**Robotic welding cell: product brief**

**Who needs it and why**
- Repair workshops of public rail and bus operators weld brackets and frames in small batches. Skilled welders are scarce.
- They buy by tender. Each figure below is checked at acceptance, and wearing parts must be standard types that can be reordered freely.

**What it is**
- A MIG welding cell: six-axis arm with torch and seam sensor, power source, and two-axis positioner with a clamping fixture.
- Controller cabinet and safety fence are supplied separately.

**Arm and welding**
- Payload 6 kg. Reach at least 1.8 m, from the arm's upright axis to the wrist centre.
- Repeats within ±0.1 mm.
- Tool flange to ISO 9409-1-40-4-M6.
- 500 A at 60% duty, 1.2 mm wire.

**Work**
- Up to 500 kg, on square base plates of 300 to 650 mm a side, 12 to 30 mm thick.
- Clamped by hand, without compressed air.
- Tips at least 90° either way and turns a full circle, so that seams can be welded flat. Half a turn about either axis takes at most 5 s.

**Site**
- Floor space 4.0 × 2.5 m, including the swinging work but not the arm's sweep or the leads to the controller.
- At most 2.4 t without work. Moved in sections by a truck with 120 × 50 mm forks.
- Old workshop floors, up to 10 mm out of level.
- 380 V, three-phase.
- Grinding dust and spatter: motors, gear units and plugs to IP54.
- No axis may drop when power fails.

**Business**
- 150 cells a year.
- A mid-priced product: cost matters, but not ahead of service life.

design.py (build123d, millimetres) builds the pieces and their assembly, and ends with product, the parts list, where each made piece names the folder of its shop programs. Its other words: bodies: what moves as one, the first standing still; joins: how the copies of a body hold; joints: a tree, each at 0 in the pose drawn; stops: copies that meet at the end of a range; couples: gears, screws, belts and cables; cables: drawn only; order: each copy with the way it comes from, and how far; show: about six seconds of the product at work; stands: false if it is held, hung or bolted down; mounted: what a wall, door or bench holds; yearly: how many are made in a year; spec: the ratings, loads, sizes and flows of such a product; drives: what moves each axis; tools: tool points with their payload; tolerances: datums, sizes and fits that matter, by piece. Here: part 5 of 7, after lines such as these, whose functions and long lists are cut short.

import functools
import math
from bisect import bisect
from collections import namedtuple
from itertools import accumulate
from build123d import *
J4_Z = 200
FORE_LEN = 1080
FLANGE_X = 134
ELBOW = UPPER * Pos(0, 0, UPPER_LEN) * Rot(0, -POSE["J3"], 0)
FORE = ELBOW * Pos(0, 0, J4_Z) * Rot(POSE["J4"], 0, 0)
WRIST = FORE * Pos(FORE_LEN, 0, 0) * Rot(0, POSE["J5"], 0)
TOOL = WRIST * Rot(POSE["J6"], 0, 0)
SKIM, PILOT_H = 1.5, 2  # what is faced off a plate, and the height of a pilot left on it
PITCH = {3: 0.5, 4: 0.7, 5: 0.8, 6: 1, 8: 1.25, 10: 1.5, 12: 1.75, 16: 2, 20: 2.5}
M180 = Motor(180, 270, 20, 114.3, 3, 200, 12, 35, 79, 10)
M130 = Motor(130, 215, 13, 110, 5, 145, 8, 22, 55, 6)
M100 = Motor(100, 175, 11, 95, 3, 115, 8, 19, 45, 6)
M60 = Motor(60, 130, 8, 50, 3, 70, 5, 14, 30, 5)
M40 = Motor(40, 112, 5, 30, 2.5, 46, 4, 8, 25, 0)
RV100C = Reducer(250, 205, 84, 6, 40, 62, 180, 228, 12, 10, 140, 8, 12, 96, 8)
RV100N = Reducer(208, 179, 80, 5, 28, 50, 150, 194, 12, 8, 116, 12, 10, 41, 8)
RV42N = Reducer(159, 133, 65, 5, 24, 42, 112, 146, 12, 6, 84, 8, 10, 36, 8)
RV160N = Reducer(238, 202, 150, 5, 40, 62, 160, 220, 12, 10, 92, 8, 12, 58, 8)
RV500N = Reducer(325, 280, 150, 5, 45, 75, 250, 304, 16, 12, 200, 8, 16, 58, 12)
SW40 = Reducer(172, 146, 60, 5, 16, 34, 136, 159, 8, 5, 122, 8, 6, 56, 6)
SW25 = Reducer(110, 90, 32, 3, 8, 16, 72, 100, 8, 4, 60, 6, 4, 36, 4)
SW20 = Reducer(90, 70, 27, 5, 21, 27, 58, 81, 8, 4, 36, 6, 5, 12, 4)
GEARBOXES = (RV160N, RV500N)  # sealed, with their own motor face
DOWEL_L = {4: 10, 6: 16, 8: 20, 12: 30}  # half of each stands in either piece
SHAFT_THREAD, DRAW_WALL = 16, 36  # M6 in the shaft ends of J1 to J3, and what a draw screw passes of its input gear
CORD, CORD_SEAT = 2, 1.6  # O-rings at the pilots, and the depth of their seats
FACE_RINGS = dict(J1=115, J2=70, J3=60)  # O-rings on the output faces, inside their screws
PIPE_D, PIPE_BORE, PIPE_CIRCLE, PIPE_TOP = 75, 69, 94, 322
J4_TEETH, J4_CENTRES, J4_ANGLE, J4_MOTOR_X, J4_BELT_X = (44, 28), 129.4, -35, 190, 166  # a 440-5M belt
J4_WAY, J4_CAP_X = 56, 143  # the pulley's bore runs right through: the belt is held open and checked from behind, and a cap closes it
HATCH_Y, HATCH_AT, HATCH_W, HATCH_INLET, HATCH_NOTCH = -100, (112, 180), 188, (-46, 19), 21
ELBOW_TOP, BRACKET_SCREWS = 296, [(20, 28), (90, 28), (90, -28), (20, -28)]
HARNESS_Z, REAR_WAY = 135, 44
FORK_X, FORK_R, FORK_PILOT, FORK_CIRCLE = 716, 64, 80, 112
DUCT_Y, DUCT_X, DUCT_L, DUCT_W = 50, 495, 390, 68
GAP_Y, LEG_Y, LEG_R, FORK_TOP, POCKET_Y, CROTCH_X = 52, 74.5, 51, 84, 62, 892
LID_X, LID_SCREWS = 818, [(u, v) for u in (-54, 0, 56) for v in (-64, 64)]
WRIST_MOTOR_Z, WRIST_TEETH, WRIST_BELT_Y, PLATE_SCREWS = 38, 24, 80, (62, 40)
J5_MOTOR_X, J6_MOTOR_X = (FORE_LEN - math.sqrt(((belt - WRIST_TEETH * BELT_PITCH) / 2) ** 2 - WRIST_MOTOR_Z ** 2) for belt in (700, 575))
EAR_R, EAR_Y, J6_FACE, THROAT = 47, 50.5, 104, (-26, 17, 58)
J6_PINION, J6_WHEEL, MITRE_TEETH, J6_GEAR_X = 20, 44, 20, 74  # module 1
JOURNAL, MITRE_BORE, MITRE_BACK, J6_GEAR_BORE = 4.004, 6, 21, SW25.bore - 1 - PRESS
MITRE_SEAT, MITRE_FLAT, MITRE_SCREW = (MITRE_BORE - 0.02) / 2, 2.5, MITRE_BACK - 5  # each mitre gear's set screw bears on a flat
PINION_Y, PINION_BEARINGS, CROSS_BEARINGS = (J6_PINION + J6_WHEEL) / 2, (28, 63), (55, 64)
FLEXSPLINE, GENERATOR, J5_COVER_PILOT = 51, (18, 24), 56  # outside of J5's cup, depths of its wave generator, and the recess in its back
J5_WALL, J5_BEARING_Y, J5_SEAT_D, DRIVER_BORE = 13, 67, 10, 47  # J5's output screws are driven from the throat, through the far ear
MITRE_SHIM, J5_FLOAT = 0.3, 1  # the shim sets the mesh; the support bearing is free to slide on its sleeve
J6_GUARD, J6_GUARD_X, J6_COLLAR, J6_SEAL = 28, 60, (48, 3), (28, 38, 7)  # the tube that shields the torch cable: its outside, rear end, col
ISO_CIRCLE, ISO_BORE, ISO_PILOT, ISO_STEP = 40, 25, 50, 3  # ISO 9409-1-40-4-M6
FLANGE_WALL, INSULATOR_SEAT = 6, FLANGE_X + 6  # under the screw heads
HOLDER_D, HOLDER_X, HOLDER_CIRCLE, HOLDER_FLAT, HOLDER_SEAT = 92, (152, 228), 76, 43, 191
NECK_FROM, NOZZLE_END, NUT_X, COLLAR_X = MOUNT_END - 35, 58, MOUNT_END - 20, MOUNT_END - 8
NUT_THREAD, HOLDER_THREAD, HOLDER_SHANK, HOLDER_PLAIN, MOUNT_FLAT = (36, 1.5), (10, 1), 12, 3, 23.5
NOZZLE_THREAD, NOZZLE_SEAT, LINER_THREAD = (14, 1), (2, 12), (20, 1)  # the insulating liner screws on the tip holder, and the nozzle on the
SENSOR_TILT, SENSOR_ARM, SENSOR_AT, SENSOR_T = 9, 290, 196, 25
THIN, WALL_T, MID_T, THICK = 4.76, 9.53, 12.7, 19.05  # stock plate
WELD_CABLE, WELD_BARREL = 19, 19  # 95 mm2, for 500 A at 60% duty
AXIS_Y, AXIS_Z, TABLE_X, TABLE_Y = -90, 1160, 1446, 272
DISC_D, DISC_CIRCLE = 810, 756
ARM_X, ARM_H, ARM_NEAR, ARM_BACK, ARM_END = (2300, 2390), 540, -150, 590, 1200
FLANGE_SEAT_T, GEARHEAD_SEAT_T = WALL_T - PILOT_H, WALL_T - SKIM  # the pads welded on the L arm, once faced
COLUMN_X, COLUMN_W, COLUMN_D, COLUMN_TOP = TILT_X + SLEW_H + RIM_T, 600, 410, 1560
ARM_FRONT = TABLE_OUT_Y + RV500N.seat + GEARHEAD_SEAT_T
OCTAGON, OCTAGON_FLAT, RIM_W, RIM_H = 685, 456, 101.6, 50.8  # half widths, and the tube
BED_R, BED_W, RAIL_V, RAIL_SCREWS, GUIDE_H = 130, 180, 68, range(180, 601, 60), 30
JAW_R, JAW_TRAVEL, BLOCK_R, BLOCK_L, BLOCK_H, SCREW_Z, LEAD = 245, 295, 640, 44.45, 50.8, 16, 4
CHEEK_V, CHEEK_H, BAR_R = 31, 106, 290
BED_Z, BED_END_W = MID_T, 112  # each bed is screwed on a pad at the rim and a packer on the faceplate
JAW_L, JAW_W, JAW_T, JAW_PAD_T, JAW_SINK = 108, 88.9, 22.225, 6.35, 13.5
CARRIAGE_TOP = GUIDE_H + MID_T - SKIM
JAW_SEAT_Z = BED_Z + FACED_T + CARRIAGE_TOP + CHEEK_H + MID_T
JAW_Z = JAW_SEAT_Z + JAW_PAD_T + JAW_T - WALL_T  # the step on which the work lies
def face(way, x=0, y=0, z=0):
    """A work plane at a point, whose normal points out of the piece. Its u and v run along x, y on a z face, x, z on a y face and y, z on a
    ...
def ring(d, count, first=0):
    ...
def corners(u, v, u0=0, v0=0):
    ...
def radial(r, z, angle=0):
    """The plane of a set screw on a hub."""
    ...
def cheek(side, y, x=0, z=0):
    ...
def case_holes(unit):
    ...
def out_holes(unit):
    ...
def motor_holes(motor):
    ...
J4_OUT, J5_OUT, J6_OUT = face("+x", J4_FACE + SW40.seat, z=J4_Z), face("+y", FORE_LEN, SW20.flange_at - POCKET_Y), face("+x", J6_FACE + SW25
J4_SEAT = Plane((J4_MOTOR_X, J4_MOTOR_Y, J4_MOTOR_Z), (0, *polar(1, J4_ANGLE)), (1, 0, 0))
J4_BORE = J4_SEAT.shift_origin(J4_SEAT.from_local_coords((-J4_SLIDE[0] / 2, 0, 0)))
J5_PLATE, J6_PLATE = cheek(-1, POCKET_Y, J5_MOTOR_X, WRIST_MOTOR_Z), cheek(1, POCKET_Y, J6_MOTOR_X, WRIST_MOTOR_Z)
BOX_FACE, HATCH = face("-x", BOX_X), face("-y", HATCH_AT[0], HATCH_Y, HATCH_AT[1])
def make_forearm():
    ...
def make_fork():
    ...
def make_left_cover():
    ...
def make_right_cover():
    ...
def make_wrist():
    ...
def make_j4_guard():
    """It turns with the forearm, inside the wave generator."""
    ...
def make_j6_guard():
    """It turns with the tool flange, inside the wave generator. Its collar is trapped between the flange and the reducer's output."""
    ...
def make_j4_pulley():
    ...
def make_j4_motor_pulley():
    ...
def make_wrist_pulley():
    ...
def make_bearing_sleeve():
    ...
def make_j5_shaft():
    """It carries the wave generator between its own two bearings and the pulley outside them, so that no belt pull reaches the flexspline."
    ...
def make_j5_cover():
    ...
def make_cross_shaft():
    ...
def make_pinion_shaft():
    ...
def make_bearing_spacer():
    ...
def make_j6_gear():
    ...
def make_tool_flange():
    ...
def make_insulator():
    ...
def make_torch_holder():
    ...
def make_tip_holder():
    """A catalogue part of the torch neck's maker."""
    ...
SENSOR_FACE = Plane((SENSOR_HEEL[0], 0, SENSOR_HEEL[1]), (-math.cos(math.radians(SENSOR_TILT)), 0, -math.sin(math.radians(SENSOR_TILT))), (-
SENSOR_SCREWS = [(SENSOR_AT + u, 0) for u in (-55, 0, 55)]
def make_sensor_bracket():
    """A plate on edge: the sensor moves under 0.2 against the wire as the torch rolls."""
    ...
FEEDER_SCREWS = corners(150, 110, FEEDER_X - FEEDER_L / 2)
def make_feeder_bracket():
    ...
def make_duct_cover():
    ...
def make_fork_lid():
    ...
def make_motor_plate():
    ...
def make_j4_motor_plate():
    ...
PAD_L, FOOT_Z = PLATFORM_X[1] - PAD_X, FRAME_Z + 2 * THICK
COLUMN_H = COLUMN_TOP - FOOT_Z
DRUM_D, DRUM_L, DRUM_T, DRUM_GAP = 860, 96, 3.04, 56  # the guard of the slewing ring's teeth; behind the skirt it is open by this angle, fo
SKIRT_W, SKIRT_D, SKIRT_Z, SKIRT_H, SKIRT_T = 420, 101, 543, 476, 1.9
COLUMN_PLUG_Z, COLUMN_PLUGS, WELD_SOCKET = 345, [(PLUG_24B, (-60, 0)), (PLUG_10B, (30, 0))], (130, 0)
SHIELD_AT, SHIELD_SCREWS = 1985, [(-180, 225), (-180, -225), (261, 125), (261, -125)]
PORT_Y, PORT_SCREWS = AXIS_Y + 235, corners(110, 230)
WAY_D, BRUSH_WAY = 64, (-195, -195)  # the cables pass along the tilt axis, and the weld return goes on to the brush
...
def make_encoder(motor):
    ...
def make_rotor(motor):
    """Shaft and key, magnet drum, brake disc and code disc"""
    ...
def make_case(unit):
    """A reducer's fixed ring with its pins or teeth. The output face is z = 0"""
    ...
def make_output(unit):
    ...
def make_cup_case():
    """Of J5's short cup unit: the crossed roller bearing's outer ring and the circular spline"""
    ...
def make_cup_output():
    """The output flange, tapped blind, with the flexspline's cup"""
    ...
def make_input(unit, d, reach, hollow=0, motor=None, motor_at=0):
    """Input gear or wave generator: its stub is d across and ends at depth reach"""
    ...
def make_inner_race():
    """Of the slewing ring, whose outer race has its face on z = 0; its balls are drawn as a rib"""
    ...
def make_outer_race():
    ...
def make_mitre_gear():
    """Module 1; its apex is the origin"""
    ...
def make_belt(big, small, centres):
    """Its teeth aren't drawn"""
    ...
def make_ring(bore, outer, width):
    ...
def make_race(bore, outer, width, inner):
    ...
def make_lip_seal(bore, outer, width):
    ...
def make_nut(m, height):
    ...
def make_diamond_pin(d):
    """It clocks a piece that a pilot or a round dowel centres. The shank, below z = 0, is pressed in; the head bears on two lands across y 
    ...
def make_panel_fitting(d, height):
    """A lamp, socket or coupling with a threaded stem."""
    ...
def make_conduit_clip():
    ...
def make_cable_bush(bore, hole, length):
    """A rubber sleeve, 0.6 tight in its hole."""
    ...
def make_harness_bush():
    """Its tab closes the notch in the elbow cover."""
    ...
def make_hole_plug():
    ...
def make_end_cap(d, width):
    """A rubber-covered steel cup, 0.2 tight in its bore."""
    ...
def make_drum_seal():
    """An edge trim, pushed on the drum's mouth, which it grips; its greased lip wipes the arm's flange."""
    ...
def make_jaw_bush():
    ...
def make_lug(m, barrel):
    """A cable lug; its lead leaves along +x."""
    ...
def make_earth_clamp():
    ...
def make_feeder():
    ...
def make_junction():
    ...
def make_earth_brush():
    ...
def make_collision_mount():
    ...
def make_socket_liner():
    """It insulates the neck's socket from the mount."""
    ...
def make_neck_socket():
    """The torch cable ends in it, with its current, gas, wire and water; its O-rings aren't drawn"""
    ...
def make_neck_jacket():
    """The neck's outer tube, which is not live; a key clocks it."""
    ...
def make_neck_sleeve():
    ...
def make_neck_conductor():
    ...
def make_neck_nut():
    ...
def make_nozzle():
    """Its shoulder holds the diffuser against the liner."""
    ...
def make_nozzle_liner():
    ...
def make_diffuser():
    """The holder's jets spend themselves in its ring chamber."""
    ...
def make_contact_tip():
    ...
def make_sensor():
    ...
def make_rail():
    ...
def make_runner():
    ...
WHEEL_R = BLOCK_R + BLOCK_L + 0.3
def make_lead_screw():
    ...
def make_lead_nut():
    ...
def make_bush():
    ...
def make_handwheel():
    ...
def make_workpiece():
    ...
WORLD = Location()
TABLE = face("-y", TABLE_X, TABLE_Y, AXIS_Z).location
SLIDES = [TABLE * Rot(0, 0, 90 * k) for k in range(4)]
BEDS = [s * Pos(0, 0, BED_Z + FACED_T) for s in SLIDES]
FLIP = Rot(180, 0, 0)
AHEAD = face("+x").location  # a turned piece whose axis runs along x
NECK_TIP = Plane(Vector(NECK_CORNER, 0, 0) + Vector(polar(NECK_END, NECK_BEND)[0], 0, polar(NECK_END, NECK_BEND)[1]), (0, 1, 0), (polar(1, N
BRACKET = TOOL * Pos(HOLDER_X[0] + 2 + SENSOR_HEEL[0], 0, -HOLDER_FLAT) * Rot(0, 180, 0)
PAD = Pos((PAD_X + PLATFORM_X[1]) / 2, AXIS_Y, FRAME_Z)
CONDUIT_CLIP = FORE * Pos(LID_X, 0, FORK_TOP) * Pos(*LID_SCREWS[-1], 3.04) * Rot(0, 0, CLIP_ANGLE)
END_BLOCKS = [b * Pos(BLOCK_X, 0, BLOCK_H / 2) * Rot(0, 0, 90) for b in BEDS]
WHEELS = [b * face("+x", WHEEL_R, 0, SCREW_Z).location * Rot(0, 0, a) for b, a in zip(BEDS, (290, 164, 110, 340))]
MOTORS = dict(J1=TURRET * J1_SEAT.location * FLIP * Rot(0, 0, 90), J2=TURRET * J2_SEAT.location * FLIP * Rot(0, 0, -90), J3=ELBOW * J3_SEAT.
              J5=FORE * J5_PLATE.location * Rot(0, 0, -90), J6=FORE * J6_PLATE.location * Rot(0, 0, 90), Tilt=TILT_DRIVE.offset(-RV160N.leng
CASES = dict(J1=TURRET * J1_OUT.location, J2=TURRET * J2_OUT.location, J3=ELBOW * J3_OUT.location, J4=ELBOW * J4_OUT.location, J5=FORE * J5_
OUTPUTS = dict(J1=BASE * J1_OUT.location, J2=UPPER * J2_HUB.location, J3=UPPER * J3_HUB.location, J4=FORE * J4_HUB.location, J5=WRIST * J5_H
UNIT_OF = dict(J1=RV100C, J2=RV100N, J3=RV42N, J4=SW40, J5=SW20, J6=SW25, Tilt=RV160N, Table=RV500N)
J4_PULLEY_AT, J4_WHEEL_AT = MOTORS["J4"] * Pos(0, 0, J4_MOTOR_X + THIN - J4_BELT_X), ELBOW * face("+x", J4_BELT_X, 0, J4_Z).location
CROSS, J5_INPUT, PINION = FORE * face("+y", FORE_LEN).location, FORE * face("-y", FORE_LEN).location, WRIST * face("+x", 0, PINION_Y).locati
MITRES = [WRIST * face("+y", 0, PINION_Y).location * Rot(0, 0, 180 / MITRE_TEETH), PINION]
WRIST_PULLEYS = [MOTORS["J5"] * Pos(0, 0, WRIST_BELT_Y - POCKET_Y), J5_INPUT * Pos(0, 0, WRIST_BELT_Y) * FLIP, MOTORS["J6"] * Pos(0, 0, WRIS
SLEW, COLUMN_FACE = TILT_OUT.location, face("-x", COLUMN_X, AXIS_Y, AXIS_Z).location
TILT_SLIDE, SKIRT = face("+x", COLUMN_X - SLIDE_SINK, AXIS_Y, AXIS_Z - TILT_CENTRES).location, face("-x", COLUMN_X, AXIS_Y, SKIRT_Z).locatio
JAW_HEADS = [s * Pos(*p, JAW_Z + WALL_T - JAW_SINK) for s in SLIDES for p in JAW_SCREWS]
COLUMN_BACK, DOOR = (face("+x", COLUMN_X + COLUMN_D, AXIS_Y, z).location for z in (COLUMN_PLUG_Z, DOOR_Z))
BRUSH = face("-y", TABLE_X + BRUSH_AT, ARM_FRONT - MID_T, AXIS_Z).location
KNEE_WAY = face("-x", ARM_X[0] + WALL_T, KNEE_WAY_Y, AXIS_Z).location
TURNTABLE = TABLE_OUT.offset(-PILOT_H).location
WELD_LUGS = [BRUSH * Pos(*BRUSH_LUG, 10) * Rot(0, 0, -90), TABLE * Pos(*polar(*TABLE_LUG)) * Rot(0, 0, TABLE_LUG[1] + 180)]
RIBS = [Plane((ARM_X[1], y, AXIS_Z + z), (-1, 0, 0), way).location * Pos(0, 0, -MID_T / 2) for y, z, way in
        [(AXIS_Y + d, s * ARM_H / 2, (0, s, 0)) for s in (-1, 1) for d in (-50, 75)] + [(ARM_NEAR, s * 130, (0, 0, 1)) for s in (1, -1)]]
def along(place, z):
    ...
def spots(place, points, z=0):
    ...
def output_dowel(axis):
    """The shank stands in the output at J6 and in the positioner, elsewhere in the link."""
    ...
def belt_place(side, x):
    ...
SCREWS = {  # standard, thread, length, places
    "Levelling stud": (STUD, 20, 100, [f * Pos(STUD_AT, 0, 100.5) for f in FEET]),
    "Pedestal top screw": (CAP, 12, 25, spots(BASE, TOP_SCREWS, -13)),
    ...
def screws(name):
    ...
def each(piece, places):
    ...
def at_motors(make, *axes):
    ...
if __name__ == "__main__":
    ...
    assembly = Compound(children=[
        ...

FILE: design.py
        along(ELBOW, ELBOW_TOP) * make_feeder_bracket(),  # Feeder bracket-1
        ELBOW * make_feeder(),  # Wire feeder-1
        ELBOW * HATCH.location * make_junction(),  # Harness junction-1
        *each(make_cable_bush(27, REAR_WAY, 20), [ELBOW * face("+x", x, 0, z).location for x, z in ((-64, HARNESS_Z), (-58, J4_Z))]),  # Elbow bush
        ELBOW * HATCH.location * face("+x", 1 - HATCH_W / 2, *HATCH_INLET).location * make_harness_bush(),  # Harness bush-1
        CASES["J4"] * make_case(SW40),  # J4 reducer case-1
        OUTPUTS["J4"] * make_output(SW40),  # J4 reducer output-1
        CASES["J4"] * make_input(SW40, SW40.bore - 1, J4_OUT.origin.X - J4_BELT_X + 14, 46),  # J4 wave generator-1
        J4_WHEEL_AT * make_j4_pulley(),  # J4 pulley-1
        J4_PULLEY_AT * make_j4_motor_pulley(),  # J4 motor pulley-1
        J4_WHEEL_AT * Rot(0, 0, J4_ANGLE) * make_belt(*J4_TEETH, J4_CENTRES),  # J4 belt-1
        ELBOW * J4_SEAT.location * make_j4_motor_plate(),  # J4 motor plate-1
        ELBOW * J4_BORE.offset(J4_CAP_X - J4_MOTOR_X).location * make_end_cap(J4_WAY, 7),  # J4 belt cap-1
        *at_motors(make_stator, "J4"),  # Servo 60 stator
        *at_motors(make_rotor, "J4"),  # Servo 60 rotor
        *at_motors(make_brake, "J4"),  # Servo 60 brake
        *at_motors(make_encoder, "J4"),  # Servo 60 encoder
        FORE * make_forearm(),  # Forearm tube-1
        FORE * AHEAD * make_j4_guard(),  # J4 guard tube-1
        *each(make_diamond_pin(6), [output_dowel("J4"), FORE * AHEAD * Pos(FORK_CIRCLE / 2, 0, FORK_X)]),  # Forearm dowel
        *each(make_duct_cover(), [FORE * cheek(side, DUCT_Y, DUCT_X).location for side in (1, -1)]),  # Duct cover
        FORE * make_fork(),  # Wrist fork-1
        FORE * Pos(LID_X, 0, FORK_TOP) * make_fork_lid(),  # Fork lid-1
        CONDUIT_CLIP * make_conduit_clip(),  # Conduit clip-1
        FORE * make_left_cover(),  # Left fork cover-1
        FORE * make_right_cover(),  # Right fork cover-1
        *each(make_motor_plate(), [FORE * p.location for p in (J5_PLATE, J6_PLATE)]),  # Motor plate
        *at_motors(make_stator, "J5", "J6"),  # Servo 40 stator
        *at_motors(make_rotor, "J5", "J6"),  # Servo 40 rotor
        *at_motors(make_brake, "J5", "J6"),  # Servo 40 brake
        *at_motors(make_encoder, "J5", "J6"),  # Servo 40 encoder
        *each(make_wrist_pulley(), WRIST_PULLEYS),  # Wrist pulley
        belt_place(-1, J5_MOTOR_X) * make_belt(WRIST_TEETH, WRIST_TEETH, math.hypot(FORE_LEN - J5_MOTOR_X, WRIST_MOTOR_Z)),  # J5 belt-1
        belt_place(1, J6_MOTOR_X) * make_belt(WRIST_TEETH, WRIST_TEETH, math.hypot(FORE_LEN - J6_MOTOR_X, WRIST_MOTOR_Z)),  # J6 belt-1
        CASES["J5"] * make_cup_case(),  # J5 reducer case-1
        OUTPUTS["J5"] * make_cup_output(),  # J5 reducer output-1
        along(CASES["J5"], -GENERATOR[1]) * make_ring(J5_SEAT_D, FLEXSPLINE - 2.1, GENERATOR[1] - GENERATOR[0]),  # J5 wave generator-1
        J5_INPUT * make_j5_shaft(),  # J5 input shaft-1
        J5_INPUT * make_j5_cover(),  # J5 input cover-1
        along(J5_INPUT, J5_BEARING_Y) * make_race(12, 21, 5, True),  # J5 input bearing inner-1
        along(J5_INPUT, J5_BEARING_Y) * make_race(12, 21, 5, False),  # J5 input bearing outer-1
        OUTPUTS["J5"] * make_race(8, 16, 5, True),  # J5 nose bearing inner-1
        OUTPUTS["J5"] * make_race(8, 16, 5, False),  # J5 nose bearing outer-1
        WRIST * face("+y", y=THROAT[1] - 0.5).location * make_end_cap(DRIVER_BORE, 4),  # Ear cap-1
        CROSS * make_bearing_sleeve(),  # Bearing sleeve-1
        along(CROSS, EAR_Y - 7) * make_race(40, 52, 7, True),  # Support bearing inner-1
        along(CROSS, EAR_Y - 7) * make_race(40, 52, 7, False),  # Support bearing outer-1
        along(MITRES[0], -PINION_Y) * make_cross_shaft(),  # Cross shaft-1
        *each(make_race(12, 21, 5, True), [along(CROSS, z) for z in CROSS_BEARINGS]),  # Cross bearing inner
        *each(make_race(12, 21, 5, False), [along(CROSS, z) for z in CROSS_BEARINGS]),  # Cross bearing outer
        *each(make_mitre_gear(), MITRES),  # Mitre gear
        along(MITRES[0], MITRE_BACK) * make_ring(MITRE_BORE, 12, MITRE_SHIM),  # Mitre shim-1
        WRIST * make_wrist(),  # Wrist body-1
        PINION * make_pinion_shaft(),  # Pinion shaft-1
        *each(make_race(8, 16, 5, True), [along(PINION, z) for z in PINION_BEARINGS]),  # Pinion bearing inner
        *each(make_race(8, 16, 5, False), [along(PINION, z) for z in PINION_BEARINGS]),  # Pinion bearing outer
        along(PINION, PINION_BEARINGS[0] + 5) * make_bearing_spacer(),  # Bearing spacer-1
        along(PINION, PINION_BEARINGS[0] + 5) * make_ring(8.1, 10.2, PINION_BEARINGS[1] - PINION_BEARINGS[0] - 5),  # Inner spacer-1
        along(PINION, MITRE_BACK) * make_ring(8.1, 10.2, PINION_BEARINGS[0] - MITRE_BACK),  # Gear spacer-1
        along(WRIST * AHEAD, J6_GEAR_X) * Rot(0, 0, 180 / J6_WHEEL) * make_j6_gear(),  # J6 gear-1
        CASES["J6"] * make_case(SW25),  # J6 reducer case-1
        OUTPUTS["J6"] * make_output(SW25),  # J6 reducer output-1
        CASES["J6"] * make_input(SW25, SW25.bore - 1, J6_OUT.origin.X - J6_GEAR_X, 29),  # J6 wave generator-1
        TOOL * AHEAD * make_tool_flange(),  # Tool flange-1
        TOOL * AHEAD * make_j6_guard(),  # J6 guard tube-1
        along(WRIST * AHEAD, J6_GEAR_X - 3 - J6_SEAL[2]) * make_lip_seal(*J6_SEAL),  # J6 lip seal-1
        *each(make_diamond_pin(4), [output_dowel("J5"), output_dowel("J6"), TOOL * AHEAD * Pos(HOLDER_CIRCLE / 2, 0, HOLDER_X[0]) * FLIP]),  # Wrist dowel
        TOOL * AHEAD * Pos(0, ISO_CIRCLE / 2, FLANGE_X) * Rot(0, 0, 90) * make_diamond_pin(6),  # Flange dowel-1
        TOOL * AHEAD * make_insulator(),  # Insulator-1
        *each(make_ring(6.4, 12, 1.6), spots(TOOL * AHEAD, ring(ISO_CIRCLE, 4, 45), INSULATOR_SEAT)),  # Insulator washer
        TOOL * AHEAD * make_torch_holder(),  # Torch holder-1
        TOOL * AHEAD * make_collision_mount(),  # Collision mount-1
        TOOL * AHEAD * make_socket_liner(),  # Socket liner-1
        TOOL * AHEAD * make_neck_socket(),  # Neck socket-1
        TOOL * make_neck_jacket(),  # Torch neck-1
        TOOL * make_neck_sleeve(),  # Neck sleeve-1
        TOOL * make_neck_conductor(),  # Neck conductor-1
        TOOL * AHEAD * make_neck_nut(),  # Neck nut-1
        TOOL * NECK_TIP * make_tip_holder(),  # Tip holder-1
        along(TOOL * NECK_TIP, 26) * make_contact_tip(),  # Contact tip-1
        TOOL * NECK_TIP * make_nozzle(),  # Nozzle-1
        TOOL * NECK_TIP * make_nozzle_liner(),  # Nozzle liner-1
        TOOL * NECK_TIP * make_diffuser(),  # Gas diffuser-1
        BRACKET * face("-y", y=THICK / 2).location * make_sensor_bracket(),  # Sensor bracket-1
        BRACKET * SENSOR_FACE.location * make_sensor(),  # Seam sensor-1

        along(PAD, THICK) * make_column_foot(),  # Column foot-1
        face("+x", COLUMN_X, AXIS_Y, AXIS_Z).location * make_column_front(),  # Column front-1
        *each(make_column_side(), [face("-y", COLUMN_X + (COLUMN_D + THICK - WALL_T) / 2, AXIS_Y + s * (COLUMN_W / 2 - 12) + WALL_T / 2, FOOT_Z + COLUMN_H / 2).location for s in (-1, 1)]),  # Column side
        face("+x", COLUMN_X + COLUMN_D - WALL_T, AXIS_Y, AXIS_Z).location * make_column_back(),  # Column back-1
        COLUMN_BACK * Pos(*WELD_SOCKET) * make_panel_fitting(24, 70),  # Weld socket-1
        COLUMN_BACK * Pos(*WELD_SOCKET, -WALL_T - 8) * make_nut(24, 8),  # Weld socket nut-1
        Pos(COLUMN_X + COLUMN_D / 2, AXIS_Y, COLUMN_TOP) * make_column_top(),  # Column top-1
        DOOR * make_column_door(),  # Column door-1
        SKIRT * make_column_skirt(),  # Column skirt-1
        SKIRT * face("+y", 0, -SKIRT_H / 2, (SKIRT_D + 1) / 2).location * make_skirt_floor(),  # Skirt floor-1
        COLUMN_FACE * make_drum_back(),  # Drum back-1
        along(COLUMN_FACE, THIN) * make_drum_ring(),  # Drum ring-1
        along(COLUMN_FACE, THIN + DRUM_L) * make_drum_front(),  # Drum front-1
        along(COLUMN_FACE, THIN + DRUM_L) * make_drum_seal(),  # Drum seal-1
        COLUMN_FACE * make_ring_seat(),  # Ring seat-1
        TILT_SLIDE * make_gearbox_slide(),  # Gearbox slide-1
        *each(make_ring(17, 30, 3), spots(TILT_SLIDE, SLIDE_SCREWS, THICK)),  # Slide washer
        SLEW * make_inner_race(),  # Slewing ring inner-1
        SLEW * make_outer_race(),  # Slewing ring outer-1
        CASES["Tilt"] * make_case(RV160N),  # Tilt gearbox case-1
        OUTPUTS["Tilt"] * make_output(RV160N),  # Tilt gearbox output-1
        along(MOTORS["Tilt"], RV160N.length) * make_input(RV160N, 56, 145, motor=M180, motor_at=RV160N.length),  # Tilt input gear-1
        OUTPUTS["Tilt"] * make_tilt_pinion(),  # Tilt pinion-1
        CASES["Table"] * make_case(RV500N),  # Gearhead case-1
        OUTPUTS["Table"] * make_output(RV500N),  # Gearhead output-1
        along(MOTORS["Table"], RV500N.length) * make_input(RV500N, 56, 145, motor=M180, motor_at=RV500N.length),  # Gearhead input gear-1
        *at_motors(make_stator, "Tilt", "Table"),  # Servo 180 stator
        *at_motors(make_rotor, "Tilt", "Table"),  # Servo 180 rotor
        *at_motors(make_brake, "Tilt", "Table"),  # Servo 180 brake
        *at_motors(make_encoder, "Tilt", "Table"),  # Servo 180 encoder
        along(BRUSH, -MID_T / 2) * Rot(0, 0, -90) * make_brush_pad(),  # Brush pad-1
        *each(make_ring(6.4, 12, 1.6), spots(BRUSH, BRUSH_PAD_SCREWS)),  # Brush pad washer
        BRUSH * make_earth_brush(),  # Earth brush-1
        *each(make_lug(10, WELD_BARREL), WELD_LUGS),  # Weld lug
        along(TABLE, JAW_Z) * make_earth_clamp(),  # Earth clamp-1
        *each(make_cable_bush(54, WAY_D, THICK), [face("+x", x, AXIS_Y, AXIS_Z).location for x in (COLUMN_X, ARM_X[1] - WALL_T)] + [face("+y", TABLE_X + BRUSH_WAY[0], ARM_FRONT, AXIS_Z + BRUSH_WAY[1]).location, KNEE_WAY]),  # Drum bush
        TURNTABLE * make_turntable(),  # Turntable-1
        output_dowel("Table") * make_diamond_pin(12),  # Turntable dowel-1
        along(TURNTABLE, -THIN) * make_slip_ring(),  # Slip ring-1
        along(SLEW, FLANGE_SEAT_T - MID_T) * make_flange_seat(),  # Flange seat-1
        along(SLEW, FLANGE_SEAT_T) * make_arm_flange(),  # Arm flange-1
        face("-y", TABLE_X, ARM_FRONT, AXIS_Z).location * make_gearhead_seat(),  # Gearhead seat-1
        *each(make_arm_chord(), [Pos(0, 0, AXIS_Z + z) for z in (-ARM_H / 2, ARM_H / 2 - WALL_T)]),  # Arm chord
        face("-y", TABLE_X, ARM_FRONT + THICK, AXIS_Z).location * make_arm_front(),  # Arm front-1
        face("-y", TABLE_X, ARM_BACK, AXIS_Z).location * make_arm_back(),  # Arm back-1
        face("+x", ARM_X[0], PORT_Y, AXIS_Z).location * make_arm_inner(),  # Arm inner wall-1
        *each(make_hole_plug(), spots(face("-x", ARM_X[0], AXIS_Y, AXIS_Z).location, BOX_BOLTS)),  # Hole plug
        face("+x", ARM_X[0] - THICK, 0, AXIS_Z).location * make_corner_flange(),  # Corner flange-1
        face("+x", ARM_X[1] - WALL_T, 0, AXIS_Z).location * make_arm_outer(),  # Arm outer wall-1
        face("-y", sum(ARM_X) / 2, ARM_NEAR + WALL_T, AXIS_Z).location * make_arm_near_end(),  # Arm near end-1
        face("+x", ARM_END, (ARM_FRONT + THICK + ARM_BACK - WALL_T) / 2, AXIS_Z).location * make_arm_far_end(),  # Arm far end-1
        *each(make_arm_rib(), RIBS),  # Arm rib
        face("-y", SHIELD_AT, ARM_FRONT, AXIS_Z).location * make_arm_shield(),  # Arm shield-1
        face("-x", ARM_X[0], PORT_Y, AXIS_Z).location * make_arm_port(),  # Arm port cover-1
        along(TABLE, -THICK) * make_faceplate(),  # Faceplate-1
        *each(make_rim_side(), [s * Pos(0, RIM_W / 2 - OCTAGON, -RIM_H / 2) for s in SLIDES]),  # Rim side
        *each(make_rim_corner(), [s * Rot(0, 0, 45) * Pos(0, -CORNER_R, -RIM_H / 2) for s in SLIDES]),  # Rim corner

        *each(make_stay(), [s * Rot(0, 0, 45) * Pos(CORNER_R - 280, 0, THICK / 2) for s in SLIDES]),  # Stay
        *each(make_bed_pad(), SLIDES),  # Bed pad
        *each(make_bed_packer(), SLIDES),  # Bed packer
        *each(make_slide_bed(), [along(s, BED_Z) for s in SLIDES]),  # Slide bed
        *each(make_rail(), [b * Pos(0, s * RAIL_V, 0) for b in BEDS for s in (1, -1)]),  # Guide rail
        *each(make_runner(), [p for b in BEDS for p in spots(b, RUNNERS)]),  # Guide runner
        *each(make_end_block(), END_BLOCKS),  # End block
        *each(make_bush(), [b * face("+x", BLOCK_R, 0, SCREW_Z).location for b in BEDS]),  # Screw bush
        *each(make_lead_screw(), [along(w, -WHEEL_R) for w in WHEELS]),  # Lead screw
        *each(make_lead_nut(), BEDS),  # Lead nut
        *each(make_handwheel(), WHEELS),  # Handwheel
        *each(make_carriage(), [along(b, GUIDE_H - SKIM) for b in BEDS]),  # Carriage
        *each(make_jaw_cheek(), [b * face("-y", 0, v, CARRIAGE_TOP).location for b in BEDS for v in (-CHEEK_V, CHEEK_V + WALL_T)]),  # Jaw cheek
        *each(make_jaw_seat(), [along(s, JAW_SEAT_Z - MID_T) for s in SLIDES]),  # Jaw seat
        *each(make_jaw_pad(), [s * Pos(JAW_R, 0, JAW_SEAT_Z + JAW_PAD_T / 2) for s in SLIDES]),  # Jaw pad
        *each(make_jaw(), [s * Pos(JAW_R, 0, JAW_Z + WALL_T - JAW_T / 2) for s in SLIDES]),  # Jaw
        *each(make_jaw_bush(), JAW_HEADS),  # Jaw bush
        *each(make_ring(8.4, 16, 1.6), [along(p, 2) for p in JAW_HEADS]),  # Jaw washer
        *each(make_jaw_strap(), [along(s, JAW_Z + MID_T) for s in SLIDES]),  # Jaw strap
        *each(make_screw_guard(), [along(b, BLOCK_H) for b in BEDS]),  # Screw guard
        *each(make_scale(), [b * Pos(SCALE_R, 0, BLOCK_H + THIN) for b in BEDS]),  # Scale
        along(TABLE, JAW_Z) * Rot(0, 0, 45) * make_workpiece(),  # Workpiece-1

        *screws("Levelling stud"),  # Levelling stud
        *screws("Pedestal top screw"),  # Pedestal top screw
        *screws("Base bolt"),  # Base bolt
        *screws("Connector plate screw"),  # Connector plate screw
        *screws("Plug screw"),  # Plug screw
        *screws("Earth screw"),  # Earth screw
        *screws("Board screw"),  # Board screw
        *screws("Drain plug"),  # Drain plug
        *screws("Neck plug"),  # Neck plug
        *screws("Cable tube screw"),  # Cable tube screw
        *screws("J1 case screw"),  # J1 case screw
        *screws("J1 output screw"),  # J1 output screw
        *screws("J1 pinion screw"),  # J1 pinion screw
        *screws("J1 shaft screw"),  # J1 shaft screw
        *screws("Draw screw"),  # Draw screw
        *screws("Main motor screw"),  # Main motor screw
        *screws("Turret bracket screw"),  # Turret bracket screw
        *screws("Spool screw"),  # Spool screw
        *screws("J2 case screw"),  # J2 case screw
        *screws("Upper arm screw"),  # Upper arm screw
        *screws("Clamp screw"),  # Clamp screw
        *screws("J3 case screw"),  # J3 case screw
        *screws("Elbow cover screw"),  # Elbow cover screw
        *screws("Junction screw"),  # Junction screw
        *screws("Grease plug"),  # Grease plug
        *screws("Brush screw"),  # Brush screw
        *screws("Brush pad screw"),  # Brush pad screw
        *screws("Slip ring screw"),  # Slip ring screw
        *screws("Feeder screw"),  # Feeder screw
        *screws("J4 case screw"),  # J4 case screw
        *screws("J4 motor screw"),  # J4 motor screw
        *screws("J4 plate screw"),  # J4 plate screw
        *screws("J4 pulley screw"),  # J4 pulley screw
        *screws("J4 hub screw"),  # J4 hub screw
        *screws("J4 output screw"),  # J4 output screw
        *screws("Flat cover screw"),  # Flat cover screw
        *screws("Conduit clip screw"),  # Conduit clip screw
        *screws("Fork screw"),  # Fork screw
        *screws("Wrist motor screw"),  # Wrist motor screw
        *screws("Motor plate screw"),  # Motor plate screw
        *screws("Leg screw"),  # Leg screw
        *screws("J5 case screw"),  # J5 case screw
        *screws("J5 output screw"),  # J5 output screw
        *screws("Wrist pulley screw"),  # Wrist pulley screw
        *screws("Mitre gear screw"),  # Mitre gear screw
        *screws("Spacer screw"),  # Spacer screw
        *screws("Fork cover screw"),  # Fork cover screw
        *screws("J6 case screw"),  # J6 case screw
        *screws("Tool flange screw"),  # Tool flange screw
        *screws("Insulator screw"),  # Insulator screw
        *screws("Holder screw"),  # Holder screw
        *screws("Mount screw"),  # Mount screw
        *screws("Sensor bracket screw"),  # Sensor bracket screw
        *screws("Sensor screw"),  # Sensor screw
        *screws("Column bolt"),  # Column bolt
        *screws("Drum screw"),  # Drum screw
        *screws("Slide screw"),  # Slide screw
        *screws("Jack screw"),  # Jack screw
        *screws("Tilt gearbox screw"),  # Tilt gearbox screw
        *screws("Tilt pinion screw"),  # Tilt pinion screw
        *screws("Inner race screw"),  # Inner race screw
        *screws("Arm flange screw"),  # Arm flange screw
        *screws("Arm box screw"),  # Arm box screw
        *screws("Corner screw"),  # Corner screw
        *screws("Gearhead screw"),  # Gearhead screw
        *screws("Positioner motor screw"),  # Positioner motor screw
        *screws("Turntable screw"),  # Turntable screw
        *screws("Disc screw"),  # Disc screw
        *screws("Red cover screw"),  # Red cover screw
        *screws("Packer screw"),  # Packer screw
        *screws("Bed pad screw"),  # Bed pad screw
        *screws("Rail screw"),  # Rail screw
        *screws("Runner screw"),  # Runner screw
        *screws("Lead nut screw"),  # Lead nut screw
        *screws("Jaw stop screw"),  # Jaw stop screw
        *screws("Lug screw"),  # Lug screw
        *screws("End block screw"),  # End block screw
        *screws("Guard screw"),  # Guard screw
        *screws("Scale screw"),  # Scale screw
        *screws("Jaw screw"),  # Jaw screw
        *screws("Strap screw"),  # Strap screw
        *screws("Heel screw"),  # Heel screw
        *screws("Handwheel screw"),  # Handwheel screw
    ])


# ---- The product
def n(name, *numbers):
    """Names of copies: one by its number, a run from first to last, or all screws of that name."""
    first, last = (numbers * 2)[:2] if numbers else (1, len(SCREWS[name][3]) if name in SCREWS else 1)
    return [f"{name}-{k}" for k in range(first, last + 1)]


def one(*names):
    return [copy for name in names for copy in n(name)]


def spot(place, x=0, y=0, z=0):
    return [round(v, 4) for v in (place * Pos(x, y, z)).position]


def way(place, x=0, y=0, z=1):
    return [round(v, 7) for v in ((place * Pos(x, y, z)).position - place.position).normalized()]


def made(material, finish, *names):
    return {name: {"folder": name.lower().replace(" ", "_"), "material": material, "finish": finish} for name in names}


def bought(what, finish, material, grams, **more):
    return {"bought": what, "finish": finish, "material": material, "grams": grams, **more}


def female(m, points, z0, z1):
    return [{"male": False, "d": m, "pitch": PITCH[m], "from": [*p, z0], "to": [*p, z1]} for p in points]


def side_thread(m, plane, depth):
    return [{"male": False, "d": m, "pitch": PITCH[m], "from": spot(plane.location), "to": spot(plane.location, z=-depth)}]


def axial_thread(male, d, pitch, place, z0, z1):
    return [{"male": male, "d": d, "pitch": pitch, "from": spot(place, z=z0), "to": spot(place, z=z1)}]


def stem(d, pitch):
    return axial_thread(True, d, pitch, WORLD, 0, -18)


def servo(motor, what, grams):
    shares = dict(stator=0.56, rotor=0.22, brake=0.17, encoder=0.05)
    tapped_end = {"threads": female(6, [(0, 0)], motor.shaft_len, motor.shaft_len - SHAFT_THREAD)} if motor in (M130, M100) else {}
    return {f"Servo {motor.frame} {part}": bought(f"AC servo motor {what}, with 24 V brake and 23 bit absolute encoder", "steel" if part == "rotor" else "black paint", "steel", round(grams * share), **(tapped_end if part == "rotor" else {}))
            for part, share in shares.items()}


def reducer(stem, input_name, unit, what, grams, input_grams):
    holes = {"threads": female(unit.out_m, out_holes(unit), 0, -2.2 * unit.out_m)}
    flange = female(unit.case_m, case_holes(unit), -unit.flange_at, -unit.seat) if unit is RV160N else []
    motor = {"threads": female(M180.m, motor_holes(M180), -unit.length, 22 - unit.length) + flange} if unit in GEARBOXES else {}
    return {f"{stem} case": bought(what, WHITE if unit is SW40 else "blackened steel", "steel", round(0.42 * grams), **motor), f"{stem} output": bought(what, "steel", "steel", round(0.58 * grams), **holes), input_name: bought(what, "steel", "steel", input_grams)}


STEEL, WHITE, BLACK, RED, GREY = "mild steel S235", "#dcdcd6 paint", "black paint", "#e03a28 paint", "#66707a paint"
SOURCE_NAME, COOLER_NAME = "pulse MIG power source 380 V 500 A 24 kVA", "torch water cooler 380 V 260 W"
FEEDER_NAME, SPOOL_NAME = "four-roll robot wire feeder 24 V 80 W with gas valve", "wire spool 300 mm on a braked hub, with cover"
GUIDE_NAME, LEAD_NAME = "linear guideway size 20", "trapezoidal lead screw Tr20x4 LH with machined end and block nut"  # left-handed, so that a clockwise turn closes the jaw
RING_NAME = "four-point slewing ring 816 x 590 x 80 with outer teeth, module 6, hardened"
MOUNT_NAME, NECK_NAME = "robot torch collision mount with 24 V switch and insulated socket", "water-cooled robot torch neck 500 A, 37 degrees, insulated, with key and nut"
PIECES = {
    **made(STEEL, BLACK, "Frame rail", "Frame cross", "Source deck", "Platform rail", "Platform cross", "Column pad", "Foot shelf", "Foot gusset", "Foot pad", "Hose bracket", "Spool bracket", "Guide tube",
           "Bed packer", "Slide bed", "End block", "Carriage", "Jaw cheek", "Jaw seat", "Jaw"),
    **made(STEEL, "#4a4c50 paint", "Tread plate", "Tie lug", "Tie beam"),
    **made(STEEL, WHITE, "Pedestal foot", "Pedestal wall", "Pedestal sleeve", "Pedestal cap", "Pedestal top", "Column foot", "Column front", "Column side", "Column back", "Column top", "Arm flange", "Arm chord", "Arm front", "Arm back",
           "Arm inner wall", "Arm outer wall", "Arm near end", "Arm far end", "Arm rib", "Corner flange", "Ring seat", "Gearbox slide", "Flange seat", "Gearhead seat", "Faceplate", "Rim side", "Rim corner", "Stay", "Bed pad"),
    **made("structural steel S355", WHITE, "Turntable"),
    **made("structural steel S355", BLACK, "Jaw strap"),
    **made("steel C45", "blackened steel", "J2 clamp ring", "J3 clamp ring"),
    **made(STEEL, RED, "Column door", "Column skirt", "Skirt floor", "Drum back", "Drum ring", "Drum front", "Arm shield", "Arm port cover", "Screw guard"),
    **made(STEEL, "zinc steel", "Connector plate"),
    **made("rubber NBR", "black rubber", "Connector gasket"),
    **made("stainless steel 304", "stainless steel", "Scale", "J6 guard tube"),
    **made("acetal (POM)", "white plastic", "J4 guard tube"),
    **made("cast iron", GREY, "Base"),
    **made("ductile iron", WHITE, "Turret"),
    **made("aluminium A356", WHITE, "Upper arm", "Elbow housing", "Elbow cover", "Forearm tube", "Wrist fork", "Left fork cover", "Right fork cover", "Wrist body"),
    **made("aluminium 5052-H32", WHITE, "Duct cover", "Fork lid"),
    **made("aluminium 5052-H32", BLACK, "Feeder bracket", "Sensor bracket"),
    **made("aluminium 6061-T6", "aluminium", "J4 pulley", "J4 motor pulley", "Wrist pulley", "Torch holder", "J5 input cover"),
    **made(STEEL, "blackened steel", "Motor plate", "J4 motor plate", "Cable tube", "Bearing spacer"),
    **made("alloy steel 42CrMo4", "blackened steel", "Bearing sleeve", "Cross shaft", "J5 input shaft", "Tool flange", "Tilt pinion"),
    **made("case-hardening steel 16MnCr5", "blackened steel", "J1 pinion", "Pinion shaft", "J6 gear"),
    **made("phenolic laminate", "#3a2c22 plastic", "Insulator", "Brush pad", "Jaw pad"),
    **made("copper", "copper", "Slip ring"),
    **made("FR4", "green plastic", "Backup board"),
    **servo(M180, "180 mm 5.5 kW 35 N m 400 V", 24000), **servo(M130, "130 mm 2.5 kW 8 N m 400 V", 10500), **servo(M100, "100 mm 1.3 kW 4.1 N m 400 V", 5600),
    **servo(M60, "60 mm 400 W 1.27 N m 230 V", 1700), **servo(M40, "40 mm 150 W 0.48 N m 230 V", 750),
    **reducer("J1 reducer", "J1 centre gear", RV100C, "hollow cycloidal reducer size 100C, 36.75:1", 17500, 3500),
    **reducer("J2 reducer", "J2 input gear", RV100N, "cycloidal reducer size 100N, 141:1", 13900, 850),
    **reducer("J3 reducer", "J3 input gear", RV42N, "cycloidal reducer size 42N, 126:1", 6300, 550),
    **reducer("J4 reducer", "J4 wave generator", SW40, "hollow strain wave reducer size 40, 50:1, with crossed roller bearing", 4500, 500),
    **reducer("J5 reducer", "J5 wave generator", SW20, "short cup strain wave reducer size 20, 100:1, 28 N m rated, 57 N m peak, with crossed roller bearing", 600, 70),
    **reducer("J6 reducer", "J6 wave generator", SW25, "hollow strain wave reducer size 25, 30:1, with crossed roller bearing", 1150, 120),
    **reducer("Tilt gearbox", "Tilt input gear", RV160N, "cycloidal gearbox size 160N, 41:1, sealed, with motor face", 30000, 2200),
    "Slewing ring inner": bought(RING_NAME, "blackened steel", "steel", 59000), "Slewing ring outer": bought(RING_NAME, "steel", "steel", 59000, threads=female(16, ring(DISC_CIRCLE, 16), 0, -30)),
    **reducer("Gearhead", "Gearhead input gear", RV500N, "cycloidal gearbox size 500N, 159:1, sealed, with motor face", 62000, 2200),
    **{f"{a} O-ring": {"bought": f"ORING {UNIT_OF[a].pilot}x{CORD}"} for a in ("J1", "J2", "J3")},
    **{f"{name} O-ring": {"bought": f"ORING {d}x{CORD}"} for name, d in (*((f"{a} face", d) for a, d in FACE_RINGS.items()), ("Cable tube", PIPE_D), ("J1 motor", M130.pilot))},
    **{f"{a} lip seal": bought(f"radial shaft seal {size} NBR", "black rubber", "rubber NBR", grams) for a, size, grams in (("J1", "75x95x10", 35), ("J2", "40x55x8", 14), ("J3", "35x50x8", 12), ("J6", "28x38x7", 7))},
    **{f"{a} belt": bought(f"timing belt HTD {length}-5M-9", "black rubber", "rubber CR", round(length / 28)) for a, length in (("J4", 440), ("J5", 700), ("J6", 575))},
    **{f"{stem} {race}": {"bought": "BEARING 688"} for stem in ("Pinion bearing", "J5 nose bearing") for race in ("inner", "outer")},
    # Their seals keep the grease of the mitre gears and of the J5 unit off the belts
    **{f"{stem} {race}": bought("ball bearing 6801-2RS 12x21x5", "steel", "steel", 3) for stem in ("Cross bearing", "J5 input bearing") for race in ("inner", "outer")},
    **{f"Support bearing {race}": bought("ball bearing 6808-2RS 40x52x7", "steel", "steel", 17) for race in ("inner", "outer")},
    **{f"Centre gear bearing {race}": bought("ball bearing 6817 85x110x13", "steel", "steel", 135) for race in ("inner", "outer")},
    "Mitre shim": bought("shim ring DIN 988 6x12x0.3", "steel", "steel", 0.2),
    "Gear spacer": bought("spacer sleeve 8x10x7", "steel", "steel", 2), "Inner spacer": bought("spacer sleeve 8x10x30", "steel", "steel", 7),
    "Ear cap": bought("end cap seal 47x4 NBR", "black rubber", "rubber NBR", 12), "J4 belt cap": bought("end cap seal 56x7 NBR", "black rubber", "rubber NBR", 20),
    "Mitre gear": bought("mitre gear module 1, 20 teeth, bore 6, hardened", "steel", "steel", 12, threads=side_thread(3, radial(6.5, MITRE_SCREW), 3.5)),
    "Lock nut": {"bought": "ISO4032 M20"}, "Insulator washer": {"bought": "ISO7089 M6"}, "Brush pad washer": {"bought": "ISO7089 M6"}, "Base dowel": {"bought": "ISO2338 12x30"}, "Board standoff": {"bought": "STANDOFF M3x12"},
    **{name: bought(f"diamond pin {d} x {DOWEL_L[d]}, hardened and ground, with a press-fit dowel shank", "steel", "steel", grams)
       for name, d, grams in (("Wrist dowel", 4, 0.7), ("Flange dowel", 6, 2.7), ("Forearm dowel", 6, 2.7), ("Reducer dowel", 8, 6), ("Turntable dowel", 12, 20), ("Base diamond pin", 12, 20))},
    "Stop pin": bought("hardened dowel pin ISO 8734 30 x 80", "steel", "steel", 440), "Stop buffer": bought("polyurethane buffer sleeve 63 x 30 x 22, 92 Shore A", "black rubber", "TPU", 65),
    "J1 end washer": bought("shaft end washer 28 x 6.6 x 2, hardened", "blackened steel", "steel", 9),
    "Seal washer": bought("bonded seal washer M6, 6.7 x 10 x 1, steel with NBR lip", "zinc steel", "steel", 0.3),
    "Eye bolt": bought("lifting eye bolt DIN 580 M12", "zinc steel", "steel", 180, threads=axial_thread(True, 12, PITCH[12], WORLD, 0, -20.5)),
    "Slide washer": {"bought": "ISO7089 M16"}, "Jaw washer": {"bought": "ISO7089 M8"}, "Jaw bush": bought("flanged insulating bush M8, glass epoxy", "#3a2c22 plastic", "FR4", 2),
    "Drum seal": bought("edge trim with sealing lip for 3 mm sheet, 2.6 m", "black rubber", "rubber EPDM", 140),
    "Floor anchor": bought("floor anchor M12 with washer and nut", "zinc steel", "steel", 60),
    "Power plug": bought("heavy duty connector size 24B, six modules, keyed, housing and hood, 690 V 40 A", "grey paint", "aluminium", 620),
    "Encoder plug": bought("heavy duty connector size 10B, 42 poles, keyed, housing and hood", "grey paint", "aluminium", 380),
    "Weld socket": bought("insulated weld cable socket and plug, 70-95 mm2, 500 A", "black rubber", "brass", 330, threads=stem(24, 1.5)),
    "Weld socket nut": bought("lock nut M24x1.5, polyamide", "black plastic", "PA6", 6, threads=axial_thread(False, 24, 1.5, WORLD, 0, 8)),
    "Pilot lamp": bought("LED pilot lamp 12 mm, green, 20 mA", "green plastic", "brass", 12, threads=stem(12, 1)),
    "Signal socket": bought("circular connector M16, 8 poles, keyed", "brass", "brass", 60, threads=stem(16, 1.5)),
    "Gas coupling": bought("bulkhead gas coupling for 8 mm hose", "brass", "brass", 40, threads=stem(12, 1)),
    "Small back nut": {"bought": "ISO4035 M12x1"}, "Large back nut": {"bought": "ISO4035 M16x1.5"},
    "Harness junction": bought("moulded breakout of the arm harness, 8 tails with keyed motor and encoder plugs", "black plastic", "PA6-GF30 V0", 55),
    "Earth brush": bought("twin earth brush 2 x 300 A, copper graphite, in a sprung holder", "brass", "brass", 1100, threads=female(10, [BRUSH_LUG], 10, 0)),
    "Tube clamp": bought("block tube clamp 38 mm", "black plastic", "PA6", 45),
    "Conduit clip": bought("rubber-lined P-clip 22 x 9, M4", "blackened steel", "steel", 8),
    "Hose clip": bought("worm-drive hose clip 25-40 x 9", "stainless steel", "stainless steel 304", 16),
    "Hose grommet": bought("grommet 45 x 37", "black rubber", "rubber NBR", 9),
    **{name: bought(f"split rubber cable bush {size}", "black rubber", "rubber NBR", grams) for name, size, grams in (("Elbow bush", "44 x 27", 22), ("Harness bush", "28 x 20 with tab", 9), ("Guide bush", "35 x 32", 3), ("Drum bush", "64 x 54", 20))},
    "Cable grip": bought("split rubber cable entry 190 x 96, 7 ways", "black rubber", "rubber NBR", 320), "Beam plug": bought("tube-end grommet 76 x 51 for a 19 mm cable, split", "black rubber", "rubber NBR", 50),
    "Hole plug": bought("push-in rubber hole plug 28 mm", "#dcdcd6 plastic", "rubber EPDM", 4), "Earth washer": bought("toothed lock washer DIN 6798 A M5", "zinc steel", "steel", 0.3),
    "Weld lug": bought("copper cable lug 95 mm2, M10", "copper", "copper", 60), "Earth lug": bought("ring terminal 6 mm2, M5", "copper", "copper", 3), "Earth clamp": bought("earth clamp 500 A on a pot magnet", "brass", "steel", 700),
    "Wire spool": bought(SPOOL_NAME, "copper", "steel", 15500, threads=female(8, [(-22, 0), (22, 0)], 0, 16)),
    "Spool cover": bought(SPOOL_NAME, "clear", "PC", 550),
    "Wire feeder": bought(FEEDER_NAME, "#33373d paint", "steel", 6500, threads=female(6, FEEDER_SCREWS, ELBOW_TOP, ELBOW_TOP - 14)),
    "Collision mount": bought(MOUNT_NAME, BLACK, "aluminium", 550, threads=axial_thread(True, *NUT_THREAD, WORLD, NUT_X, COLLAR_X)),
    "Socket liner": bought(MOUNT_NAME, "black plastic", "PBT-GF30", 18), "Neck socket": bought(MOUNT_NAME, "brass", "brass", 82),
    "Torch neck": bought(NECK_NAME, "stainless steel", "stainless steel 304", 225), "Neck sleeve": bought(NECK_NAME, "white plastic", "PTFE", 55),
    "Neck conductor": bought(NECK_NAME, "copper", "copper", 610, threads=axial_thread(False, *HOLDER_THREAD, NECK_TIP, -HOLDER_PLAIN - 1, -HOLDER_SHANK - 2)),
    "Neck nut": bought(NECK_NAME, "#8a3060 paint", "aluminium", 55, threads=axial_thread(False, *NUT_THREAD, WORLD, NUT_X + 1, COLLAR_X)),
    "Tip holder": bought("tip holder M10x1 to M6 for a 500 A torch, from the torch neck's maker", "brass", "brass", 24,
                         threads=axial_thread(True, *HOLDER_THREAD, WORLD, -HOLDER_PLAIN, -HOLDER_SHANK) + axial_thread(True, *NOZZLE_THREAD, WORLD, *NOZZLE_SEAT) + female(6, [(0, 0)], 26, 16)),
    "Contact tip": bought("contact tip M6 x 37 for 1.2 mm wire", "copper", "copper", 13, threads=[{"male": True, "d": 6, "pitch": 1, "from": [0, 0, 0], "to": [0, 0, -7]}]),
    "Nozzle": bought("screw-on gas nozzle 16 mm, M20x1, from the torch neck's maker", "copper", "copper", 100, threads=axial_thread(False, *LINER_THREAD, WORLD, 0, NOZZLE_SEAT[1] + 1)),
    "Nozzle liner": bought("nozzle insulator M14x1 to M20x1, from the torch neck's maker", "#3a2c22 plastic", "PPS-GF40", 3, threads=axial_thread(False, *NOZZLE_THREAD, WORLD, 0, NOZZLE_SEAT[1]) + axial_thread(True, *LINER_THREAD, WORLD, 0, NOZZLE_SEAT[1])),
    "Gas diffuser": bought("ceramic gas diffuser 19 x 10 for a 500 A torch, 12 holes, from the torch neck's maker", "white ceramic", "alumina", 4),
    "Seam sensor": bought("laser seam sensor 24 V 8 W", BLACK, "aluminium", 750, threads=female(5, SENSOR_SCREWS, -SENSOR_T, -SENSOR_T - 12)),
    "Power source case": bought(SOURCE_NAME, "#17407e paint", "steel", 54000), "Power source front": bought(SOURCE_NAME, "black plastic", "ABS V0", 1900),
    "Power source back": bought(SOURCE_NAME, "black plastic", "ABS V0", 1200), "Power source panel": bought(SOURCE_NAME, "white plastic", "PC", 400),
    "Cooler case": bought(COOLER_NAME, "#17407e paint", "steel", 25000), "Cooler front": bought(COOLER_NAME, "black plastic", "ABS V0", 1000), "Cooler filler": bought(COOLER_NAME, "#e6e4c4 plastic", "HDPE", 130),
    "Filler cap": bought(COOLER_NAME, "black plastic", "PP", 20),
    "Guide rail": bought(GUIDE_NAME, "blackened steel", "steel", 1070), "Guide runner": bought(GUIDE_NAME, "blackened steel", "steel", 300, threads=female(5, corners(36, 32), GUIDE_H, GUIDE_H - 9)),
    "Lead screw": bought(LEAD_NAME, "steel", "steel", 1150), "Lead nut": bought(LEAD_NAME, "bronze", "bronze", 370, threads=female(6, NUT_SCREWS, GUIDE_H, GUIDE_H - 14)),
    "Screw bush": bought("flanged bronze bush 14x18x45", "bronze", "sintered bronze", 38),
    "Handwheel": bought("spoked handwheel 160 mm with grip, bore 14", "chrome", "steel", 1050, threads=side_thread(6, radial(15, 12, 60), 8)),
    "Workpiece": bought("tack-welded steel bracket, the customer's part", "#30343a paint", "steel", 17000, prop=True),
    **{name: {"bought": f"{standard} M{m}x{length}"} for name, (standard, m, length, _) in SCREWS.items()},
}
PIECES["Foot pad"]["threads"] = female(20, [(0, 0)], THICK, 0)


def motor_case(frame, k=1):
    return [f"Servo {frame} {part}-{k}" for part in ("stator", "brake", "encoder")]


def of_slide(name, k, count=1):
    return n(name, count * (k - 1) + 1, count * k)


FOUR = (1, 2, 3, 4)
BODIES = {
    "floor": ["Base-1"],
    "turret": one("Turret", "J1 reducer case", "J1 O-ring", "J1 motor O-ring", "J1 lip seal", "Centre gear bearing outer", "J1 case screw", "Hose bracket", "Hose grommet", "Spool bracket", "Wire spool", "Spool cover", "Turret bracket screw", "Spool screw", "J2 reducer case", "J2 O-ring",
                  "J2 lip seal", "J2 case screw") + motor_case(130, 1) + motor_case(130, 2) + n("Main motor screw", 1, 8) + one("Eye bolt", "Neck plug") + n("Grease plug", 1, 4),
    "J1 centre gear": one("J1 centre gear", "Centre gear bearing inner"), "J1 rotor": one("Servo 130 rotor", "J1 pinion", "J1 pinion screw", "J1 end washer", "J1 shaft screw"),
    "J2 rotor": n("Servo 130 rotor", 2) + n("J2 input gear") + n("Seal washer", 1) + n("Draw screw", 1),
    "upper arm": one("Upper arm", "J2 reducer output", "J3 reducer output", "J2 face O-ring", "J3 face O-ring", "Upper arm screw", "J2 clamp ring", "J3 clamp ring", "Guide tube") + n("Reducer dowel", 2, 3) + n("Guide bush", 1, 2) + n("Hose clip", 1, 3) + n("Tube clamp", 1, 2) + n("Clamp screw", 1, 4),
    "elbow": one("Elbow housing", "J3 reducer case", "J3 O-ring", "J3 lip seal", "J3 case screw", "Elbow cover", "Elbow cover screw", "Feeder bracket", "Wire feeder", "Harness junction", "Harness bush", "Junction screw", "Feeder screw", "J4 reducer case", "J4 case screw",
                 "J4 belt", "J4 belt cap", "J4 motor screw", "J4 motor plate", "J4 plate screw") + motor_case(100) + motor_case(60) + n("Main motor screw", 9, 12) + n("Tube clamp", 3) + n("Clamp screw", 5, 6) + n("Grease plug", 5, 6) + n("Elbow bush", 1, 2),
    "J3 rotor": one("Servo 100 rotor", "J3 input gear") + n("Seal washer", 2) + n("Draw screw", 2), "J4 rotor": one("Servo 60 rotor", "J4 motor pulley", "J4 pulley screw"), "J4 wave generator": one("J4 wave generator", "J4 pulley", "J4 hub screw"),
    "forearm": one("Forearm tube", "J4 reducer output", "J4 output screw", "Flat cover screw", "Wrist fork", "Fork screw", "Fork lid", "Conduit clip", "Conduit clip screw", "Left fork cover", "Right fork cover", "Fork cover screw", "Wrist motor screw", "Motor plate screw",
                   "J5 belt", "J6 belt", "J5 reducer case", "J5 case screw", "J5 input cover", "J5 input bearing outer", "Leg screw", "Bearing sleeve", "Support bearing inner", "J4 guard tube") + n("Forearm dowel", 1, 2) + n("Duct cover", 1, 2) + n("Motor plate", 1, 2) + n("Cross bearing outer", 1, 2) + motor_case(40, 1) + motor_case(40, 2),
    "J5 rotor": one("Servo 40 rotor", "Wrist pulley") + n("Wrist pulley screw", 1, 2), "J5 wave generator": one("J5 wave generator", "J5 input shaft", "J5 input bearing inner", "J5 nose bearing inner") + n("Wrist pulley", 2) + n("Wrist pulley screw", 3, 4),
    "J6 rotor": n("Servo 40 rotor", 2) + n("Wrist pulley", 3) + n("Wrist pulley screw", 5, 6),
    "cross shaft": one("Cross shaft", "Mitre gear", "Mitre shim") + n("Mitre gear screw", 1) + n("Cross bearing inner", 1, 2) + n("Wrist pulley", 4) + n("Wrist pulley screw", 7, 8),
    "wrist": one("Wrist body", "J5 reducer output", "J5 output screw", "J5 nose bearing outer", "Ear cap", "Support bearing outer", "Bearing spacer", "Spacer screw", "J6 reducer case", "J6 case screw", "J6 lip seal", "Wrist dowel") + n("Grease plug", 7, 9) + n("Pinion bearing outer", 1, 2),
    "pinion shaft": one("Pinion shaft", "Gear spacer", "Inner spacer") + n("Mitre gear", 2) + n("Mitre gear screw", 2) + n("Pinion bearing inner", 1, 2), "J6 wave generator": one("J6 wave generator", "J6 gear"),
    "torch": one("J6 reducer output", "Tool flange", "Tool flange screw", "Flange dowel", "Insulator", "Insulator screw", "Torch holder", "Holder screw", "Collision mount", "Mount screw", "Tip holder", "J6 guard tube",
                 "Socket liner", "Neck socket", "Torch neck", "Neck sleeve", "Neck conductor", "Neck nut", "Contact tip", "Nozzle", "Nozzle liner", "Gas diffuser", "Sensor bracket", "Sensor bracket screw", "Seam sensor", "Sensor screw")
    + n("Insulator washer", 1, 4) + n("Wrist dowel", 2, 3),
    "tilt rotor": one("Servo 180 rotor", "Tilt input gear"), "tilt pinion": one("Tilt gearbox output", "Tilt pinion", "Tilt pinion screw") + n("Reducer dowel", 4), "table rotor": n("Servo 180 rotor", 2) + n("Gearhead input gear"),
    "L arm": one("Slewing ring outer", "Flange seat", "Gearhead seat", "Arm flange", "Arm flange screw", "Arm box screw", "Arm front", "Arm back", "Arm inner wall", "Arm outer wall", "Arm near end", "Arm far end", "Corner flange", "Corner screw", "Arm shield", "Arm port cover",
                 "Gearhead case", "Gearhead screw", "Brush pad", "Brush pad screw", "Earth brush", "Brush screw", "Weld lug") + n("Arm chord", 1, 2) + n("Arm rib", 1, 6) + n("Hole plug", 1, 3) + n("Brush pad washer", 1, 4)
    + n("Red cover screw", 11, 18) + motor_case(180, 2) + n("Positioner motor screw", 5, 8) + n("Drum bush", 2, 4) + n("Lug screw", 1),
    "table": one("Gearhead output", "Turntable", "Turntable screw", "Turntable dowel", "Slip ring", "Slip ring screw", "Disc screw", "Earth clamp", "Jaw stop screw", "Faceplate", "Packer screw", "Bed pad screw", "Rail screw", "End block screw", "Guard screw", "Scale screw", "Workpiece")
    + n("Weld lug", 2) + n("Lug screw", 2) + n("Guide rail", 1, 8)
    + [c for name in ("Rim side", "Rim corner", "Stay", "Bed pad", "Bed packer", "Slide bed", "End block", "Screw bush", "Screw guard", "Scale") for c in n(name, 1, 4)],
    **{f"jaw {k}": [c for name, count in (("Carriage", 1), ("Jaw cheek", 2), ("Jaw seat", 1), ("Jaw pad", 1), ("Jaw", 1), ("Jaw bush", 4), ("Jaw washer", 4), ("Jaw screw", 4), ("Jaw strap", 1), ("Strap screw", 1), ("Heel screw", 1),
                                          ("Guide runner", 4), ("Runner screw", 16), ("Lead nut", 1), ("Lead nut screw", 2)) for c in of_slide(name, k, count)] for k in FOUR},
